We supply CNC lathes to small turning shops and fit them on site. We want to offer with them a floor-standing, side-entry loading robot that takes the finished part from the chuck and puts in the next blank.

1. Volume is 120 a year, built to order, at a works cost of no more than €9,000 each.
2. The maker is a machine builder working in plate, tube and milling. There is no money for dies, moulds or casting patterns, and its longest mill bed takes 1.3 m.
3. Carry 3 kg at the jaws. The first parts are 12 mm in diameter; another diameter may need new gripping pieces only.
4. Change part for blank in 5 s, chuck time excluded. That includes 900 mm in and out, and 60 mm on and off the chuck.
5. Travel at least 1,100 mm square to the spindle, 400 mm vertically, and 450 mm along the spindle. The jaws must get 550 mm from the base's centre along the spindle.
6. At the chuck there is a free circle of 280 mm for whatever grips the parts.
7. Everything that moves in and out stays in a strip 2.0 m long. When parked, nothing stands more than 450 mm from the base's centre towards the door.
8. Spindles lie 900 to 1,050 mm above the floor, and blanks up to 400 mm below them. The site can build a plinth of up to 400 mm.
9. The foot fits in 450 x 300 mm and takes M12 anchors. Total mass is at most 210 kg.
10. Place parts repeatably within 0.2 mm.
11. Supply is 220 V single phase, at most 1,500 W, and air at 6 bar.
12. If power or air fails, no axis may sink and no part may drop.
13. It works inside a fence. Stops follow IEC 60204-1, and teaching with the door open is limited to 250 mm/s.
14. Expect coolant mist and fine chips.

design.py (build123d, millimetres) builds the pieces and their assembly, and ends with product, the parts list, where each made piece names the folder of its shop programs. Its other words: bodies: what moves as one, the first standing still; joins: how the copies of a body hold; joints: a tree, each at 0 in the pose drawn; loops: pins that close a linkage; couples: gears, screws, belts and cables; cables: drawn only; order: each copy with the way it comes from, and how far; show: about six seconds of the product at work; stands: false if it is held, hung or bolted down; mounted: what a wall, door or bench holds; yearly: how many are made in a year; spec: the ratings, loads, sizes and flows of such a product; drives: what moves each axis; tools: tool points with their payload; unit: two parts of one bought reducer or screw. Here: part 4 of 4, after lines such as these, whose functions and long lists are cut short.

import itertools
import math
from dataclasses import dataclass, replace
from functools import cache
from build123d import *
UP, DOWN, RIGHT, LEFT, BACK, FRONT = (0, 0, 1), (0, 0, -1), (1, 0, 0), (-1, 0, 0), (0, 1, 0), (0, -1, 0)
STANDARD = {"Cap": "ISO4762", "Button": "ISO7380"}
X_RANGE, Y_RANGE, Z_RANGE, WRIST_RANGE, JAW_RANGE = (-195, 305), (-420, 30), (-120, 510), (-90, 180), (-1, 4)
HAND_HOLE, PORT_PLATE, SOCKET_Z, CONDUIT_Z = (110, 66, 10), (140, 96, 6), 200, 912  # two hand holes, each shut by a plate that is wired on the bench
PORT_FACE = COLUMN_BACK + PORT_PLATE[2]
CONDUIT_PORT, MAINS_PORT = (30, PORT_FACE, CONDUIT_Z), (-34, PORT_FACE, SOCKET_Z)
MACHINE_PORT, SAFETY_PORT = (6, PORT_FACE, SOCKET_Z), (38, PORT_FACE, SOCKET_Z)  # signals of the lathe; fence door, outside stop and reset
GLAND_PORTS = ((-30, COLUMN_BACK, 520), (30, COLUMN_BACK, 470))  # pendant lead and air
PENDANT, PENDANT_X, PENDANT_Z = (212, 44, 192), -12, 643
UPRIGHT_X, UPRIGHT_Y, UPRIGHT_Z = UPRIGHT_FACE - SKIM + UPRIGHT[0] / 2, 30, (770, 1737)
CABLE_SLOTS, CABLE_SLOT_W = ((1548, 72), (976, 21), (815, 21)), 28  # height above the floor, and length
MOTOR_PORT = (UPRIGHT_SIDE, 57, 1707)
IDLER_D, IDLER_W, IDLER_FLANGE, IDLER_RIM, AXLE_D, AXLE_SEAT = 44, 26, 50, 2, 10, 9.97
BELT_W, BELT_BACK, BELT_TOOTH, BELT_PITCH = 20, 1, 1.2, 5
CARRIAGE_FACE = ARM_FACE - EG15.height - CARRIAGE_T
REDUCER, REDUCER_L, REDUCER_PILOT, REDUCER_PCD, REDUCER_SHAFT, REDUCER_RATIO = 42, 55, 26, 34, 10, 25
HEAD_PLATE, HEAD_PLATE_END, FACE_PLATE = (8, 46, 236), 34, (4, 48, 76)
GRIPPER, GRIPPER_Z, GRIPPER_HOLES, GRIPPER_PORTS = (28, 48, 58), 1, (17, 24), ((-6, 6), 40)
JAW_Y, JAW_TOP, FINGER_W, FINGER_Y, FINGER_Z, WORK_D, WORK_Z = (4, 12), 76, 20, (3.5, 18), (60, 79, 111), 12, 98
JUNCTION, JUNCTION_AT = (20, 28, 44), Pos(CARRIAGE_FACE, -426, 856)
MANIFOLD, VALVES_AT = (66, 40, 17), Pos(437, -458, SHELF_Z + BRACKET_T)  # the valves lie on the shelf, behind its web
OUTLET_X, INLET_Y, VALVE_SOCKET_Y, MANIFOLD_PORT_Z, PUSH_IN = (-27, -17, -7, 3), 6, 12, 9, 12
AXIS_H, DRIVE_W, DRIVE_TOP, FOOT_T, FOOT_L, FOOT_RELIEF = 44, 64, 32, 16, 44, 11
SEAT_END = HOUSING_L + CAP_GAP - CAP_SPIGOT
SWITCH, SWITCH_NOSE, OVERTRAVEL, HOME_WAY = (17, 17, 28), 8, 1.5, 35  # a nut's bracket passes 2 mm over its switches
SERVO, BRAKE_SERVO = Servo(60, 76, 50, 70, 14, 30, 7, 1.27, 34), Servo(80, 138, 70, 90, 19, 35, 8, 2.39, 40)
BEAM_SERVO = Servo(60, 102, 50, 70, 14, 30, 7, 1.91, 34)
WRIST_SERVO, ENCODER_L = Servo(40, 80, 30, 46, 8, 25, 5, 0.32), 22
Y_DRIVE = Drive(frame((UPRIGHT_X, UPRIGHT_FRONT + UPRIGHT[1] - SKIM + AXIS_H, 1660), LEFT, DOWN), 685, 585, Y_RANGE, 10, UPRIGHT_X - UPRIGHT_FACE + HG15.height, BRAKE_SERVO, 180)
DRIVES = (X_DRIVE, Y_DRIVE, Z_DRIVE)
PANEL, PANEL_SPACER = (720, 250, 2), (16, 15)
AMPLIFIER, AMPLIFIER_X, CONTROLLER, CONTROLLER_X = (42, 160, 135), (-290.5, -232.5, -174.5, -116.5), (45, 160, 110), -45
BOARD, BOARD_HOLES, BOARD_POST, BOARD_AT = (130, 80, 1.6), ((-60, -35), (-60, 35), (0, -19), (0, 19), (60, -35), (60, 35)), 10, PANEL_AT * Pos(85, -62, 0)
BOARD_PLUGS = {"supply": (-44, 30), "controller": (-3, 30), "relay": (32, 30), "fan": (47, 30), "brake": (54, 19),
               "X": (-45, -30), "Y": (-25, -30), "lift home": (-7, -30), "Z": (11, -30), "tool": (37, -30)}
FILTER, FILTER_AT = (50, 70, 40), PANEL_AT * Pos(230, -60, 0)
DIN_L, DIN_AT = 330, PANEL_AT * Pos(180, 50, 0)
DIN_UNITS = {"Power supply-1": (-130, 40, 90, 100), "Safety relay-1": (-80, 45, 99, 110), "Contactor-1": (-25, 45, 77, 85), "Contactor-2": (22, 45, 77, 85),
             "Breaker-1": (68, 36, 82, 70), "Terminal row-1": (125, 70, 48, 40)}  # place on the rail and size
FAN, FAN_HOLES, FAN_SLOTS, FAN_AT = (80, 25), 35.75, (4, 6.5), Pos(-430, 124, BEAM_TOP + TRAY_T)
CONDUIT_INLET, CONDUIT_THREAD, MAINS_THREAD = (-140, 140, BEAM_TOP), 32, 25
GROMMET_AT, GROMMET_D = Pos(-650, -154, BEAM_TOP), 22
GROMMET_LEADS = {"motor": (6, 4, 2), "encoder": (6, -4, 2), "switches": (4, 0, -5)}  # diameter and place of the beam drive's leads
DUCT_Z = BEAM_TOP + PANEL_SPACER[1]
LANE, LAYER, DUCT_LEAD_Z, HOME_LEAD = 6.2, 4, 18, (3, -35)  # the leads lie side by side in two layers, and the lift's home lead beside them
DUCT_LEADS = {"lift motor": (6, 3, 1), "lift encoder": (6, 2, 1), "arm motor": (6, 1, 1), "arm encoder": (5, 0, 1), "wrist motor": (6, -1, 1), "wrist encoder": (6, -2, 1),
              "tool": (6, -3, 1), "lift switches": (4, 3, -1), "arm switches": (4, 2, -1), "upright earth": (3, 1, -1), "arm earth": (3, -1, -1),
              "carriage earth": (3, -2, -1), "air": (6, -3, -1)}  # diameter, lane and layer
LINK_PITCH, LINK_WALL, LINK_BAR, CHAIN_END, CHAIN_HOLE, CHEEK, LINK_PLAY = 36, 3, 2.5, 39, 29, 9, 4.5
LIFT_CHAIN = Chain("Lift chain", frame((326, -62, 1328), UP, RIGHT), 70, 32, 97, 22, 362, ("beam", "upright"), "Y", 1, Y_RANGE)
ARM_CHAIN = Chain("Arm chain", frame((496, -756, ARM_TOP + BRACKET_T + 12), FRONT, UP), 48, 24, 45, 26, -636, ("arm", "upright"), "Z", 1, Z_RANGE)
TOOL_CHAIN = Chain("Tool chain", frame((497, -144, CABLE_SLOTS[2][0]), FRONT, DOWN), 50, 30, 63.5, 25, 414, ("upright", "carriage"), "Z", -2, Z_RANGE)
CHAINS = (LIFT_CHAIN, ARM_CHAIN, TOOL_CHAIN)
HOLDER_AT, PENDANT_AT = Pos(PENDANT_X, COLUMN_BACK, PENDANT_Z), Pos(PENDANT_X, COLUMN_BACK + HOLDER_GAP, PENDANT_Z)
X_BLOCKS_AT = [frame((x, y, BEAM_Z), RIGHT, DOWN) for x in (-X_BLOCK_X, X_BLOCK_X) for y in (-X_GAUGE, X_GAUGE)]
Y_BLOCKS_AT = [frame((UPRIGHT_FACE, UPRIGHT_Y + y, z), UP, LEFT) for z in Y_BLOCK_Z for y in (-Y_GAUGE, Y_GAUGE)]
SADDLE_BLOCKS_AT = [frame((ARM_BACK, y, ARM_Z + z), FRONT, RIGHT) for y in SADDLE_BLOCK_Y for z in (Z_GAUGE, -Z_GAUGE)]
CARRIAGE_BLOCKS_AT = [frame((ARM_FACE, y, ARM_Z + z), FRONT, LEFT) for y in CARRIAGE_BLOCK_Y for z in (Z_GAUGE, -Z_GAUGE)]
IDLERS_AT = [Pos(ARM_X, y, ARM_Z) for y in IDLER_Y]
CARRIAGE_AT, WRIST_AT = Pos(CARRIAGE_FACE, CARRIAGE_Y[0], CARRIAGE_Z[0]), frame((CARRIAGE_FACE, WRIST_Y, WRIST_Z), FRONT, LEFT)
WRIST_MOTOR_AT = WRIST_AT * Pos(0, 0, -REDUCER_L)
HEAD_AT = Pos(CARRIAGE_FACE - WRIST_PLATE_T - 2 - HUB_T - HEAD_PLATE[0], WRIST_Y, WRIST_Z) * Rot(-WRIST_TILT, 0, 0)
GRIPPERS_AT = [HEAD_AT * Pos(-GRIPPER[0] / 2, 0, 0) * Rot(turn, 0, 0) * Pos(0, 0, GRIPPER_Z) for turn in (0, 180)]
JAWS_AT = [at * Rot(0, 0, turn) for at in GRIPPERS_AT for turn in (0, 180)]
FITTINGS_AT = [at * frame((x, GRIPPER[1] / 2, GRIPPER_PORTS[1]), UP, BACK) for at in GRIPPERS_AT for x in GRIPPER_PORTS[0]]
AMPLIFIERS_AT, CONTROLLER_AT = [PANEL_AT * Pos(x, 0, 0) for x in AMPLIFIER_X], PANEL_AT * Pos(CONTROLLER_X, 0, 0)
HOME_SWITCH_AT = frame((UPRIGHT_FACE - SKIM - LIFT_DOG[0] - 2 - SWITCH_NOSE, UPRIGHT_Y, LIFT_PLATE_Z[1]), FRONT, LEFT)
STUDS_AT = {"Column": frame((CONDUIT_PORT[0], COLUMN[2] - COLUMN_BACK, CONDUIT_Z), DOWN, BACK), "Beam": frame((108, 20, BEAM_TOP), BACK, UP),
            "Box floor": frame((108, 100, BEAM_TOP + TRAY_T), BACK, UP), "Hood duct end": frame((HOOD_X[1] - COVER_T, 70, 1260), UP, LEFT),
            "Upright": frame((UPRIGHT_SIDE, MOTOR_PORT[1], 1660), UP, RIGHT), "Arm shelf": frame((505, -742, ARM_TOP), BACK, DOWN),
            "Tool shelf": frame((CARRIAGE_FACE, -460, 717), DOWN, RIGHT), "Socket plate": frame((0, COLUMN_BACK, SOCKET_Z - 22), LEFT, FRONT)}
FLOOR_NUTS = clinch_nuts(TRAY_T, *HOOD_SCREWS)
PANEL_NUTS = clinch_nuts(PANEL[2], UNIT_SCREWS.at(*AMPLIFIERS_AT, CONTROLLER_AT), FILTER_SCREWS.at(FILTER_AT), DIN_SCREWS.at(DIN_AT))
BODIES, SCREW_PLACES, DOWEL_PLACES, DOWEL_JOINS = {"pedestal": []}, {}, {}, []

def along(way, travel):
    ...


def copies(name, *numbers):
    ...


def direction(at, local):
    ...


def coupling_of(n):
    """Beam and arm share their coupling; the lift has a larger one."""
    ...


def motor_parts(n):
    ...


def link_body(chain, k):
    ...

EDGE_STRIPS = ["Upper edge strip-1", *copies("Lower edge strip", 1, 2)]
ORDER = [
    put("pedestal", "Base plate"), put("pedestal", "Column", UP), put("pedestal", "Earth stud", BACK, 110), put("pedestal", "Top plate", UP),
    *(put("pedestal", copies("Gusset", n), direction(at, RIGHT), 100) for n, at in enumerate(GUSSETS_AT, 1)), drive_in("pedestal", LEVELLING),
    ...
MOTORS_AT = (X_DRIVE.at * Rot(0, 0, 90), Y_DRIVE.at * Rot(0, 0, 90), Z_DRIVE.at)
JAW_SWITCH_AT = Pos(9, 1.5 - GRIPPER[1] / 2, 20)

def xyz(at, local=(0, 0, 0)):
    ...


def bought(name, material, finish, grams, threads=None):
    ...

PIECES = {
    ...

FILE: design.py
    "Contactor": bought("contactor 250 V 12 A with mirror contact, 24 V coil, rail clip", "PA6 V0", "dark grey plastic", 350), "Breaker": bought("two-pole circuit breaker 250 V C10 A, rail clip", "PA6 V0", "white plastic", 220),
    "Terminal row": bought("thirteen two-tier terminal blocks, five of them for earth, rail clip", "PA6 V0", "light grey plastic", 170), "Fan": bought("fan 24 V 2 W, 80 mm", "PBT-GF30 V0", "black plastic", 80),
    **{name: {"bought": f"{STANDARD[name.split()[0]]} {name.split()[-1]}", "finish": "zinc steel"} for name in SCREW_PLACES}}


def joint(name, kind, on, moves, at, axis, **more):
    return {"name": name, "type": kind, "on": on, "moves": moves, "at": at, "axis": list(axis), **more}


def pin_name(chain, k):
    return f"{chain.name.lower()} pin {k + 1}"


def pin_at(chain, k):
    x, z = chain.pins()[k]
    return xyz(chain.at, (x, 0, z))


def chain_joints(chain):
    """Each half of a chain hangs link by link from its bracket. The end links of the level chains lie flat on their shelves and brackets."""
    most = 2 * math.degrees(math.asin(LINK_PITCH / 2 / chain.radius))
    for k in (*range(chain.middle), *range(chain.links, chain.middle, -1)):
        on, moves, axis = (k - 1, k, FRONT) if k < chain.middle else (k, k - 1, BACK)
        back, bend = 0 if k in (0, chain.links) and chain is not LIFT_CHAIN else LINK_PLAY, chain.bends()[k]
        yield joint(pin_name(chain, k), "hinge", link_body(chain, on), link_body(chain, moves), pin_at(chain, k), direction(chain.at, axis),
                    range=[round(-back - bend, 1), round(most + LINK_PLAY - bend, 1)], limp=True)


def chain_loop(chain):
    return {"between": [link_body(chain, chain.middle - 1), link_body(chain, chain.middle)], "at": pin_at(chain, chain.middle), "axis": direction(chain.at, FRONT)}


def cycle(*moves):
    steps, now = [], dict.fromkeys(("X", "Y", "Z", "wrist", "jaw 1", "jaw 3"), 0)
    for seconds, goal in moves:
        count = max(1, *(math.ceil(abs(c.sense * (goal.get(c.joint, now[c.joint]) - now[c.joint])) / LINK_PITCH) for c in CHAINS))
        for n in range(1, count + 1):
            move = {axis: round(now[axis] + (value - now[axis]) * n / count, 2) for axis, value in goal.items()}
            for chain in (c for c in CHAINS if c.joint in goal):
                bends, drawn = chain.bends(move[chain.joint]), chain.bends()
                move |= {pin_name(chain, k): round(bends[k] - drawn[k], 3) for k in range(1, chain.links) if k != chain.middle}
            steps.append({"move": move, "seconds": round(seconds / count, 3), "steady": count > 1})
        now |= goal
    return steps


def station(body, point, way):
    return [body, [round(v, 2) for v in point], [round(v, 3) for v in way]]


def lead(body, d, *points):
    """A cable's way on one body: straight between the points, and round at each corner."""
    path = [Vector(p) for p in points]
    ways = [(b - a).normalized() for a, b in itertools.pairwise(path)]
    stations = [(path[0], ways[0])]
    for corner, (a, b) in zip(path[1:], itertools.pairwise(ways)):
        cut = CABLE_BEND * d * math.tan(math.radians(a.get_angle(b) / 2))
        stations += [(corner - a * cut, a), (corner + b * cut, b)]
    return [station(body, p, way) for p, way in [*stations, (path[-1], ways[-1])]]


def through_chain(chain, lane):
    return [[link_body(chain, k), xyz(at, (LINK_PITCH / 2, *lane)), direction(at, RIGHT)] for k, at in enumerate(chain.places())]


def mouths(chain, lane):
    """Where a lane enters a chain, and where it leaves it."""
    return Vector(xyz(chain.at, (-CHAIN_END, *lane))), Vector(xyz(chain.end_at, (CHAIN_END, *lane)))


def cable(d, finish, *ways):
    return {"d": d, "finish": finish, "through": [station for way in ways for station in way]}


def plug(at, size, k, x=0):
    """The k-th plug (-1, 0, 1) on top of a drive, the controller or the filter."""
    return Vector(xyz(at, (x, 0.3 * k * size[1], size[2])))


def terminal(name, side, x=0, n=1):
    place, _, depth, height = DIN_UNITS[f"{name}-{n}"]
    return Vector(xyz(DIN_AT, (place + x, side * (depth / 2 - 7), 0.7 * height)))


def board_plug(name):
    return Vector(xyz(BOARD_AT, (*BOARD_PLUGS[name], BOARD_POST - PANEL[2] + BOARD[2])))


def above(point, z):
    return point.X, point.Y, z


def jumper(d, finish, a, b, z):
    return cable(d, finish, lead("beam", d, a, above(a, z), above(b, z), b))


def to_upright(name, source):
    """From its plug in the control box along the duct and the lift chain into the upright; also the corner in there."""
    d, k, layer = DUCT_LEADS[name]
    lane, z = (-LANE * k, LAYER * layer), CABLE_SLOTS[0][0] + 8 * k
    into, out = mouths(LIFT_CHAIN, lane)
    x, floor, high = (middle - LAYER * layer for middle in (UPRIGHT_X, DUCT_Z + DUCT_LEAD_Z, 1368))
    box = lead("beam", d, source, above(source, high), (-120, into.Y, high), (100, into.Y, floor), (into.X, into.Y, floor), into)
    bracket = [out, above(out, 1635), (x, out.Y, z + SLOT_FRONT - out.Y), (x, SLOT_FRONT, z)]
    return box + through_chain(LIFT_CHAIN, lane), bracket, Vector(x, UPRIGHT_Y + LANE * k, z)


def to_lift_motor(name, finish, source, offset, *way):
    box, bracket, corner = to_upright(name, source)
    d, port = DUCT_LEADS[name][0], Vector(MOTOR_PORT) + Vector(0, *offset)
    return cable(d, finish, box, lead("upright", d, *bracket, (corner.X - 4, port.Y, corner.Z), (corner.X - 4, port.Y, port.Z), (LIFT_PLUG_X + 20, port.Y, port.Z), *way))


def down_the_upright(name, source, chain, mouth):
    """On down inside the upright, and out of a slot to a chain's mouth."""
    box, bracket, corner = to_upright(name, source)
    d, x = DUCT_LEADS[name][0], mouth.X + UPRIGHT_X - chain.at.position.X
    return box + lead("upright", d, *bracket, corner, (x, corner.Y, mouth.Z), (x, SLOT_FRONT, mouth.Z), (mouth.X, -70, mouth.Z), mouth)


def to_arm(name, finish, source, place, *way):
    d, lane = DUCT_LEADS[name][0], (LANE * place[0], 3.5 * place[1])
    out, into = mouths(ARM_CHAIN, lane)
    return cable(d, finish, down_the_upright(name, source, ARM_CHAIN, into),
                 [[body, p, along(heading, -1)] for body, p, heading in through_chain(ARM_CHAIN, lane)[::-1]], lead("arm", d, out, (out.X, -690, out.Z), *way))


def to_carriage(name, finish, source, place, *way):
    d, lane = DUCT_LEADS[name][0], (LANE * (0.5 - place[0]), LAYER * place[1])
    into, out = mouths(TOOL_CHAIN, lane)
    return cable(d, finish, down_the_upright(name, source, TOOL_CHAIN, into), through_chain(TOOL_CHAIN, lane), lead("carriage", d, out, (out.X, -452, out.Z), *way))


def in_conduit(dx=0, dz=0):
    """The conduit's way: from the column's gland in a free loop, long enough for the beam's stroke, to that of the control box."""
    path = [Vector(CONDUIT_PORT) + Vector(dx, 34, dz), *(Vector(p) + Vector(0, dx, dz) for p in CONDUIT_LOOP[:3]),
            *(Vector(p) + Vector(dz, dx, 0) for p in CONDUIT_LOOP[3:]), Vector(CONDUIT_INLET) + Vector(dz, dx, -34)]
    ways = [BACK, *((b - a).normalized() for a, b in zip(path, path[2:])), UP]
    return [station("pedestal" if k < 4 else "beam", p, way) for k, (p, way) in enumerate(zip(path, ways))]


def up_the_column(d, k, *way):
    """A lead's way into the column and through the conduit, as the k-th of five round a sixth; also the point where it comes out in the control box."""
    dx, dz, _ = xyz(Rot(0, 0, 72 * k), (7 * (k < 5), 0, 0))
    x, z = CONDUIT_PORT[0] + dx, CONDUIT_PORT[2] + dz
    inside = lead("pedestal", d, *way, (way[-1][0], 2 * dx, way[-1][2]), (x, 2 * dx, z), (x, PORT_FACE, z))
    return inside + in_conduit(dx, dz), Vector(CONDUIT_INLET) + Vector(dz, dx, 0)


def socket_back(port):
    return xyz(Pos(port), (0, -8, 0))


def to_box(d, finish, k, end, *way):
    so_far, inlet = up_the_column(d, k, *way)
    return cable(d, finish, so_far, lead("beam", d, inlet, above(inlet, 1325), above(end, 1325), end))


def pendant_lead():
    """4.5 m of lead, coiled on the floor, so that the pendant goes out of the fence or up to the chuck."""
    (x, y), r, turns = PENDANT_COIL
    start = Vector(xyz(PENDANT_AT, (70, PENDANT[1], 26)))
    coil = [Pos(x, y, 4 + 7 * (turns - k / 6)) * Rot(0, 0, 60 * k) * Pos(0, -r, 0) for k in range(6 * turns)]
    down = lead("pedestal", 7, start, (start.X, 150, start.Z), (-10, 150, 420), (-10, y - r, 46), (x - 30, y - r, 46))
    rest = to_box(7, BLACK_LEAD, 0, terminal("Terminal row", 1, -6), (x - 40, 185, 4), (x - 40, 140, 4), (-30, 135, 90), (-30, 135, GLAND_PORTS[0][2]))
    return cable(7, BLACK_LEAD, down, [station("pedestal", xyz(at), direction(at, RIGHT)) for at in coil], rest["through"])


def air_line():
    so_far, inlet = up_the_column(6, 1, (50, 85, 370), (85, 85, 370), (85, 105, 470), (30, 105, 470))
    on = to_carriage("air", AIR_TUBE, inlet, (-0.5, -1), xyz(VALVES_AT, (MANIFOLD[0] / 2, INLET_Y, MANIFOLD_PORT_Z)))
    return cable(6, AIR_TUBE, so_far, on["through"])


def home_lead():
    (d, y), z, source = HOME_LEAD, DUCT_Z + DUCT_LEAD_Z, board_plug("lift home")
    switch = (xyz(HOME_SWITCH_AT, (0, SWITCH[1] / 2, SWITCH[2] - SWITCH_NOSE + out)) for out in (10, 0))
    return cable(d, BLACK_LEAD, lead("beam", d, source, above(source, 1300), (100, y, z), (436, y, z), (436, UPRIGHT_Y, z), *switch))


def to_beam_drive(name, source, *way):
    d, dx, dy = GROMMET_LEADS[name]
    x, y, _ = xyz(GROMMET_AT, (dx, dy, 0))
    return cable(d, BLACK_LEAD, lead("beam", d, source, above(source, 1350), (x, y, 1350), (x, y, 1066), *way))


def valve_lead():
    x, y, z = xyz(VALVES_AT, (-MANIFOLD[0] / 2, VALVE_SOCKET_Y, MANIFOLD_PORT_Z))
    return cable(5, GREY_LEAD, lead("carriage", 5, (x, y, z), (386, y, z), (386, -424, 722), (366, -428, 762), JUNCTION_FOOT + Vector(-4, -10, 0)))


def to_head(d, loop, x, r, turn, *way):
    """From a loose loop that gives the wrist its swing, round the hub to the head."""
    wound = [HEAD_AT * Rot(angle, 0, 0) * Pos(HEAD_PLATE[0] + x, r, 0) for angle in range(-45, turn + 1, 45)]
    return cable(d, BLACK_LEAD, loop, [station("head", xyz(at), direction(at, UP)) for at in wound[:-1]], lead("head", d, xyz(wound[-1]), *way))


def gripper_tube(n, k):
    """From its outlet on the manifold; the four loops lie one inside the other."""
    at, x, r, wider = FITTINGS_AT[2 * n + k], HUB_LANES[n], 25 + 4.5 * k, 4.5 * (2 * n + k)
    port, (near, far, back) = Vector(xyz(VALVES_AT, (OUTLET_X[2 * n + k], MANIFOLD[1] / 2, MANIFOLD_PORT_Z))), TUBE_LOOP
    corners = (port.X, near - wider), (far + wider, near - wider), (far + wider, back + wider), (CARRIAGE_FACE, back + wider)
    leave = xyz(HEAD_AT * Rot(180 * n, 0, 0), (HEAD_PLATE[0] + x, r, 12))
    return to_head(4, lead("carriage", 4, port, *((*p, port.Z) for p in corners)), x, r, 180 * n, leave, *(xyz(at, p) for p in ((0, 0, 38), (40, 0, 38), (40, 0, 9.5), (12, 0, 9.5))))


def jaw_lead(n):
    """From the junction box down behind the shelf's leg."""
    at, x, r, start = GRIPPERS_AT[n] * JAW_SWITCH_AT, HUB_LANES[1 - n], 41.5, JUNCTION_FOOT + Vector(4, 4 * n - 3, 0)
    down = lead("carriage", 2.5, start, above(start, 805), (start.X, start.Y - 4, 762), (start.X + 26, start.Y - 4, 735), (start.X + 26, start.Y - 4, 718))
    loop = [station("carriage", (start.X + dx, y, z - r / 4), way) for dx, y, z, way in WRIST_LOOP]
    behind = GRIPPER[0] / 2 - JAW_SWITCH_AT.position.X + HEAD_PLATE[0] + x
    return to_head(2.5, down + loop, x, r, 135 - 180 * n, *(xyz(at, p) for p in ((behind, -12, 2), (0, -12, 2), (0, -2, 2))))


# Supply and signals:
# 220 V 7 A: mains socket, up the column and the conduit, terminal row, breaker, filter, then two contactors in series to the four drives; the drives' control supply comes from the filter
# earth: from the mains socket to its plate and the terminal row; from there to the panel by its rail, and by a wire each to the studs of column, beam, floor, hood, upright, arm and carriage; each motor by its lead
# 24 V 3 A: power supply (fed by the breaker) to the pendant and the IO board, and from the board's fuse to controller, safety relay, fan and switches
# switched 24 V: from the safety relay's delayed contacts back to the board, for both brakes and the valves' four coils
# X motor and encoder: drive 1, through the grommet. Y motor, brake and encoder: drive 2, lift chain and gland
# Z motor and encoder: drive 3, lift and arm chains. Wrist motor, brake and encoder: drive 4, lift and tool chains. Motor leads 4 x 0.75 mm2, for 15 A peak
# brakes: an output of the IO board, and on from drives 2 and 4 as a pair in each motor's lead. All encoders count turns while off, so the wrist needs no homing
# limit and home switches, jaw switches, pressure switch: inputs of the IO board, on one lead an axis; valve coils: its outputs, on the tool lead; the controller reads and sets it
# the tool lead ends in the carriage's junction box; from there a lead goes to each jaw switch, and one of eight cores to the valves' coils and the pressure switch
# lathe (chuck, door, cycle start): machine socket to the controller
# fence door, the stop buttons outside the fence and on the lathe, and reset: safety socket straight to the safety relay, two channels each
# pendant: its lead to the terminal row, and from there data to the controller, 24 V from the supply, and stop button, mode key and enabling switch to the safety relay
# stop (category 1): the relay tells the controller to brake all axes, and 0.3 s later takes off the drives' torque, drops both contactors and lets the brakes close;
#   it resets only over both mirror contacts. With the door open, the key at teach and the enabling switch held, the axes run at 250 mm/s at most
# the controller brakes each axis to rest at its soft limits; switches and buffers are for homing and teaching speed
# air, 6 bar: regulator, up the column, through lift and tool chains to the valves, and from them to each gripper's two ports.
#   Unpowered, the valves stay as they are; if the air fails, the non-return valve and the grippers' springs keep the grip, and the pressure switch stops the cycle
CABLE_BEND, SLOT_FRONT, HUB_LANES = 3.1, -30, (3.3, 7.7)
WRIST_LOOP = ((60, -410, 702, (0.7, 0.7, 0)), (60, -372, 698, (-0.7, 0.7, 0)), (8, -364, 692, (-0.96, 0.28, 0)))
TUBE_LOOP = -404, 472, -372
PENDANT_COIL = (70, 260), 80, 6
CONDUIT_LOOP = ((10, 190, 900), (-49, 235, 927), (-98, 240, 969), (-188, 205, 1010), (-154, 160, 1071))
BLACK_LEAD, GREY_LEAD, AIR_TUBE, EARTH = "black rubber", "#7d8aa6 plastic", "#8fa6c8 plastic", "#b4c83c plastic"
POWER, ENCODER = ([plug(at, AMPLIFIER, k) for at in AMPLIFIERS_AT] for k in (-1, 0))
FEEDS, BUS, CONTROL_FEEDS, TORQUE_OFF = ([plug(at, AMPLIFIER, 1, x) + Vector(0, y, 0) for at in AMPLIFIERS_AT] for y in (-8, 8) for x in (-4, 4))
X_SWITCH, Y_SWITCH, Z_SWITCH = ([Vector(xyz(d.at, (s * SWITCH[0] / 2, 6 - AXIS_H, z + 4))) for z in d.switches] for d, s in zip(DRIVES, (1, -1, -1)))
LUGS, LIFT_PLUG_X = {name: Vector(xyz(at, (8.5, 0, 4.5))) for name, at in STUDS_AT.items()}, UPRIGHT_X + BRAKE_SERVO.frame / 2 + 10
JUNCTION_FOOT = Vector(xyz(JUNCTION_AT, (-JUNCTION[0] / 2, 0, -JUNCTION[2] / 2)))
CABLES = [
    cable(28, BLACK_LEAD, in_conduit()), air_line(),
    to_box(8, BLACK_LEAD, 3, terminal("Terminal row", 1, -28), socket_back(MAINS_PORT)), pendant_lead(),
    cable(3, EARTH, lead("pedestal", 3, socket_back(MAINS_PORT), (MAINS_PORT[0], 30, SOCKET_Z), (MAINS_PORT[0], 30, LUGS["Socket plate"].Z), LUGS["Socket plate"])),
    to_box(6, GREY_LEAD, 2, plug(CONTROLLER_AT, CONTROLLER, 0, -4), socket_back(MACHINE_PORT)),
    to_box(6, GREY_LEAD, 5, terminal("Safety relay", 1, -16), socket_back(SAFETY_PORT)),
    to_box(3, EARTH, 4, terminal("Terminal row", 1, 30), LUGS["Column"], above(LUGS["Column"], CONDUIT_Z - 55)),
    *(jumper(3, EARTH, terminal("Terminal row", -1, x), LUGS[name], z) for x, name, z in ((30, "Beam", 1245), (25, "Box floor", 1250), (20, "Hood duct end", 1310))),
    to_lift_motor("upright earth", EARTH, terminal("Terminal row", -1, 15), (0, -6.5), (LIFT_PLUG_X + 20, MOTOR_PORT[1], LUGS["Upright"].Z), LUGS["Upright"]),
    to_arm("arm earth", EARTH, terminal("Terminal row", -1, 10), (-0.5, -1), (LUGS["Arm shelf"].X, -690, LUGS["Arm shelf"].Z), LUGS["Arm shelf"]),
    to_carriage("carriage earth", EARTH, terminal("Terminal row", 1, 10), (-0.5, 1), (488, -436, LUGS["Tool shelf"].Z), LUGS["Tool shelf"]),
    jumper(5, BLACK_LEAD, terminal("Terminal row", -1, -28), terminal("Breaker", 1), 1285),
    jumper(5, BLACK_LEAD, terminal("Breaker", -1, 9), plug(FILTER_AT, FILTER, -1), 1280), jumper(5, BLACK_LEAD, plug(FILTER_AT, FILTER, 1, 4), terminal("Contactor", -1, n=2), 1290),
    jumper(4, BLACK_LEAD, terminal("Breaker", -1, -9), terminal("Power supply", -1), 1310), jumper(5, BLACK_LEAD, terminal("Contactor", 1, n=2), terminal("Contactor", -1), 1295),
    *(jumper(d, finish, a, b, z) for d, finish, source, plugs, z in (
        (5, BLACK_LEAD, terminal("Contactor", 1), FEEDS, 1345), (4, GREY_LEAD, plug(CONTROLLER_AT, CONTROLLER, 1), BUS, 1355),
        (4, BLACK_LEAD, plug(FILTER_AT, FILTER, 1, -4), CONTROL_FEEDS, 1339), (4, GREY_LEAD, terminal("Safety relay", 1, -6), TORQUE_OFF, 1350))
      for a, b in itertools.pairwise([source, *plugs[::-1]])),
    *(jumper(4, GREY_LEAD, terminal("Terminal row", -1, x), end, z) for x, end, z in (
        (-14, plug(CONTROLLER_AT, CONTROLLER, 1, 6), 1330), (-7, terminal("Power supply", 1, 10), 1316), (0, terminal("Safety relay", 1, 16), 1312))),
    *(jumper(4, GREY_LEAD, terminal("Safety relay", -1, x), terminal("Contactor", -1, -14, n), z) for n, x, z in ((1, 16, 1302), (2, 6, 1308))),
    jumper(3, GREY_LEAD, plug(CONTROLLER_AT, CONTROLLER, 0, 4), terminal("Safety relay", 1, 6), 1320), jumper(4, GREY_LEAD, terminal("Power supply", 1, -10), board_plug("supply"), 1320),
    jumper(4, GREY_LEAD, board_plug("relay"), terminal("Safety relay", -1, -10), 1300), jumper(5, GREY_LEAD, board_plug("controller"), plug(CONTROLLER_AT, CONTROLLER, -1), 1325),
    *(jumper(1.5, finish, board_plug("fan") + Vector(x, 0, 0), Vector(xyz(FAN_AT, (x, 1 - FAN[0] / 2, FAN[1]))), 1335) for x, finish in ((-1.25, "red plastic"), (1.25, BLACK_LEAD))),
    *(jumper(3, GREY_LEAD, a, b, 1340) for a, b in itertools.pairwise([board_plug("brake"), *(plug(AMPLIFIERS_AT[n], AMPLIFIER, -1, 5) for n in (3, 1))])),
    to_beam_drive("motor", POWER[0], (-576, -150, 1060), *(xyz(MOTORS_AT[0], (0, BEAM_SERVO.frame / 2 + y, -35)) for y in (36, 10))),
    to_beam_drive("encoder", ENCODER[0], *(xyz(MOTORS_AT[0], (0, BEAM_SERVO.frame / 2 + y, -BEAM_SERVO.length - 12)) for y in (36, 10))),
    to_beam_drive("switches", board_plug("X"), (-675, -63, 1066), (-675, -63, 1150), (X_SWITCH[0].X, -63, 1150), X_SWITCH[0]),
    *(cable(3, BLACK_LEAD, lead("beam", 3, a, above(a, 1146), above(b, 1146), b)) for a, b in itertools.pairwise(X_SWITCH)),
    home_lead(),
    to_lift_motor("lift motor", GREY_LEAD, POWER[1], (4, -2), *(xyz(MOTORS_AT[1], (0, BRAKE_SERVO.frame / 2 + y, -35)) for y in (30, 10))),
    to_lift_motor("lift encoder", GREY_LEAD, ENCODER[1], (-4, -2), *(xyz(MOTORS_AT[1], (0, BRAKE_SERVO.frame / 2 + y, -BRAKE_SERVO.length - 12)) for y in (30, 10))),
    to_lift_motor("lift switches", GREY_LEAD, board_plug("Y"), (0, 5), (LIFT_PLUG_X + 20, 66, 1545), (555, 66, 1545), (535, 85, 1545), (535, 85, Y_SWITCH[0].Z), Y_SWITCH[0]),
    cable(3, BLACK_LEAD, lead("upright", 3, Y_SWITCH[0], (531, 84, Y_SWITCH[0].Z - 2), (531, 84, Y_SWITCH[1].Z), Y_SWITCH[1])),
    to_arm("arm motor", GREY_LEAD, POWER[2], (-0.5, 1), (490, -690, 957), (434, -704, 957), (434, -743, 952)),
    to_arm("arm encoder", BLACK_LEAD, ENCODER[2], (-1.5, 1), (485, -690, 930), (482, -760, 905), (478, -830, 905), (466, -848, 928), (444, -840, 952), (434, -816, 952)),
    to_arm("arm switches", GREY_LEAD, board_plug("Z"), (-1.5, -1), (455, -655, 877.5), (455, -614, 877.5), (448, -598, 878), (448, Z_SWITCH[0].Y - 12, 878), Z_SWITCH[0]),
    *(cable(3, BLACK_LEAD, lead("arm", 3, a, a + Vector(8, 8, 0), b + Vector(8, -8, 0), b)) for a, b in itertools.pairwise(Z_SWITCH)),
    to_carriage("wrist motor", BLACK_LEAD, POWER[3], (0.5, 1), (470, -280, 696), (470, -280, 758), (470, -316, 758)),
    to_carriage("wrist encoder", BLACK_LEAD, ENCODER[3], (1.5, 1), (526, -280, 696), (526, -280, 758), (526, -315, 758)),
    to_carriage("tool", GREY_LEAD, board_plug("tool"), (0.5, -1), (470, -426, 688), (404, -426, 688), (404, -426, 735), (374, -426, 760), JUNCTION_FOOT + Vector(4, -10, 0)),
    valve_lead(), *(gripper_tube(n, k) for n in (0, 1) for k in (0, 1)), jaw_lead(0), jaw_lead(1)]

OVERLOAD, MOTOR_RPM, EFFICIENCY = 3, 3000, 0.9
GRIP = 180  # N a jaw, of which the spring gives 38; in the vees it holds 76 N along a blank at a friction of 0.15
LINKS = (("X", "pedestal", "beam", "Beam", X_RANGE, RIGHT), ("Y", "beam", "upright", "Lift", Y_RANGE, UP), ("Z", "upright", "arm", "Arm", Z_RANGE, BACK))
BELT_MM_PER_DEGREE = math.radians((IDLER_D + BELT_BACK + BELT_TOOTH) / 2)


def rating(effort):
    return {"rated": round(effort * EFFICIENCY), "peak": round(effort * EFFICIENCY * OVERLOAD)}


product = {
    "name": "Side-entry loading robot for CNC lathes",
    "yearly": 120,
    "pieces": PIECES,
    "bodies": BODIES,
    "joins": [
        *([a, "Column-1", "weld"] for a in ("Base plate-1", "Top plate-1", *copies("Gusset", *range(1, 9)))),  # MAG fillets
        *([f"Gusset-{n}", "Base plate-1" if n < 7 else "Top plate-1", "weld"] for n in range(1, 9)),
        ["Beam flange-1", "Beam-1", "weld"], ["Beam cap-1", "Beam-1", "weld"], ["Upright cap-1", "Upright-1", "weld"],
        ["Hood end-1", "Hood-1", "weld"], ["Hood duct end-1", "Hood-1", "weld"], ["Shelf web-1", "Tool shelf-1", "weld"],  # TIG
        *([f"Earth stud-{n}", f"{name}-1", "weld"] for n, name in enumerate(STUDS_AT, 1)),  # stud-welded, and masked from the coat
        *([f"Clinch nut-{n + 1}", "Box floor-1" if n < len(FLOOR_NUTS) else "Box panel-1", "press"] for n in range(len(FLOOR_NUTS + PANEL_NUTS))),
        *([name, "Upright-1", "snap"] for name in EDGE_STRIPS), *DOWEL_JOINS,
        *([f"{name}-{n}", "Box floor-1", join] for name, join in (("Panel post", "press"), ("Blanking plug", "snap"), ("Floor seal", "glue")) for n in (1, 2)),
        ["Pendant-1", "Pendant holder-1", "rests"], ["Grommet-1", "Box floor-1", "snap"], ["Wrist servo shaft-1", "Reducer input-1", "clamp"],
        *([coupling_of(n), other, "clamp"] for n, link in enumerate(LINKS, 1) for other in (motor_parts(n)[2], f"{link[3]} ball screw-1")),
        *([f"End bearing inner-{n}", f"{link[3]} ball screw-1", "press"] for n, link in enumerate(LINKS, 1)),
        *([f"Idler bearing outer-{k}", f"Idler-{(k + 1) // 2}", "press"] for k in range(1, 5)),
        *([f"Idler axle-{n}", f"Idler fork-{n}", "press"] for n in (1, 2)), *([f"Jaw switch-{n}", f"Gripper-{n}", "clamp"] for n in (1, 2)),
        *([f"Standoff-{n}", "Box panel-1", "press"] for n in range(1, 7)), *([name, "Mounting rail-1", "clamp"] for name in DIN_UNITS)],
    "joints": [
        *(joint(name, "slide", on, moves, xyz(at), axis, range=list(stroke)) for (name, on, moves, _, stroke, axis), at in zip(LINKS, (X_BLOCKS_AT[0], Y_BLOCKS_AT[0], SADDLE_BLOCKS_AT[0]))),
        joint("carriage", "slide", "arm", "carriage", xyz(CARRIAGE_BLOCKS_AT[0]), BACK, range=list(Z_RANGE)),
        joint("wrist", "hinge", "carriage", "head", xyz(WRIST_AT), RIGHT, range=list(WRIST_RANGE)),
        *(joint(f"jaw {k}", "slide", "head", f"jaw {k}", xyz(at, (0, 8, GRIPPER[2])), direction(at, BACK), range=list(JAW_RANGE)) for k, at in enumerate(JAWS_AT, 1)),
        *(joint(f"{link[2]} screw", "hinge", link[2], f"{link[2]} screw", xyz(d.at, (0, 0, SEAT_END)), d.axis) for link, d in zip(LINKS, DRIVES)),
        *(joint(f"idler {n}", "hinge", "arm", f"idler {n}", xyz(at), UP) for n, at in enumerate(IDLERS_AT, 1)),
        joint("wrist rotor", "hinge", "carriage", "wrist rotor", xyz(WRIST_MOTOR_AT), RIGHT),
        *(hinge for chain in CHAINS for hinge in chain_joints(chain))],
    "loops": [chain_loop(chain) for chain in CHAINS],
    "couples": [
        *({"follows": f"{link[2]} screw", "drive": link[0], "ratio": 360 / d.lead * sum(d.axis), "between": [f"{link[3]} ball screw-1", f"{link[3]} ball nut-1"], "unit": True}
          for link, d in zip(LINKS, DRIVES)),
        # the belt's far run is clamped to the upright and its near run to the carriage, which so goes twice as far as the arm
        {"follows": "idler 1", "drive": "Z", "ratio": -1 / BELT_MM_PER_DEGREE, "between": ["Belt clamp-1", "Idler-1"], "belt": "Doubling belt-1"},
        {"follows": "idler 2", "drive": "idler 1", "between": ["Idler-2", "Idler-1"], "belt": "Doubling belt-1"},
        {"follows": "carriage", "drive": "idler 1", "ratio": -BELT_MM_PER_DEGREE, "between": ["Idler-1", "Belt clamp-2"], "belt": "Doubling belt-1"},
        {"follows": "wrist rotor", "drive": "wrist", "ratio": REDUCER_RATIO, "between": ["Reducer input-1", "Reducer output-1"], "unit": True},
        *({"follows": f"jaw {k + 1}", "drive": f"jaw {k}", "ratio": 1, "between": [f"Gripper jaw-{k + 1}", f"Gripper jaw-{k}"], "unit": True} for k in (1, 3))],
    "drives": [
        *({"joint": link[0], "by": list(motor_parts(n)[::2]), **rating(d.motor.torque * 2000 * math.pi / d.lead),
           "speed": MOTOR_RPM / 60 * d.lead, "brake": d is Y_DRIVE} for n, (link, d) in enumerate(zip(LINKS, DRIVES), 1)),
        {"joint": "wrist", "by": ["Wrist servo-1", "Wrist servo shaft-1"], **rating(WRIST_SERVO.torque * REDUCER_RATIO), "speed": 6 * MOTOR_RPM / REDUCER_RATIO, "brake": True},
        *({"joint": f"jaw {2 * n - 1}", "by": [f"Gripper-{n}", f"Gripper jaw-{2 * n - 1}"], "rated": GRIP, "peak": GRIP, "speed": 50} for n in (1, 2))],
    "tools": [{"on": "Gripper-2", "at": xyz(GRIPPERS_AT[1], (0, 0, WORK_Z)), "payload_kg": 3}],
    "cables": CABLES,
    "order": ORDER,
    "show": cycle((1.6, {"X": 300, "Y": -300, "Z": 480, "jaw 3": JAW_RANGE[1]}), (0.4, {"X": 240}), (0.2, {"jaw 3": 0}), (0.4, {"X": 300}), (0.6, {"wrist": 180}),
                  (0.4, {"X": 240}), (0.2, {"jaw 1": JAW_RANGE[1]}), (0.4, {"X": 300}), (1.6, {"X": 0, "Y": 0, "Z": 0}), (0.5, {"wrist": 0, "jaw 1": 0})),
    # anchored beside the lathe, inside a fence: belt, screws and grippers run open
    "stands": False,
    "mounted": ["Base plate-1"],
    "spec": {"grams": 185000, "volts": 220, "watts": 1500},
}
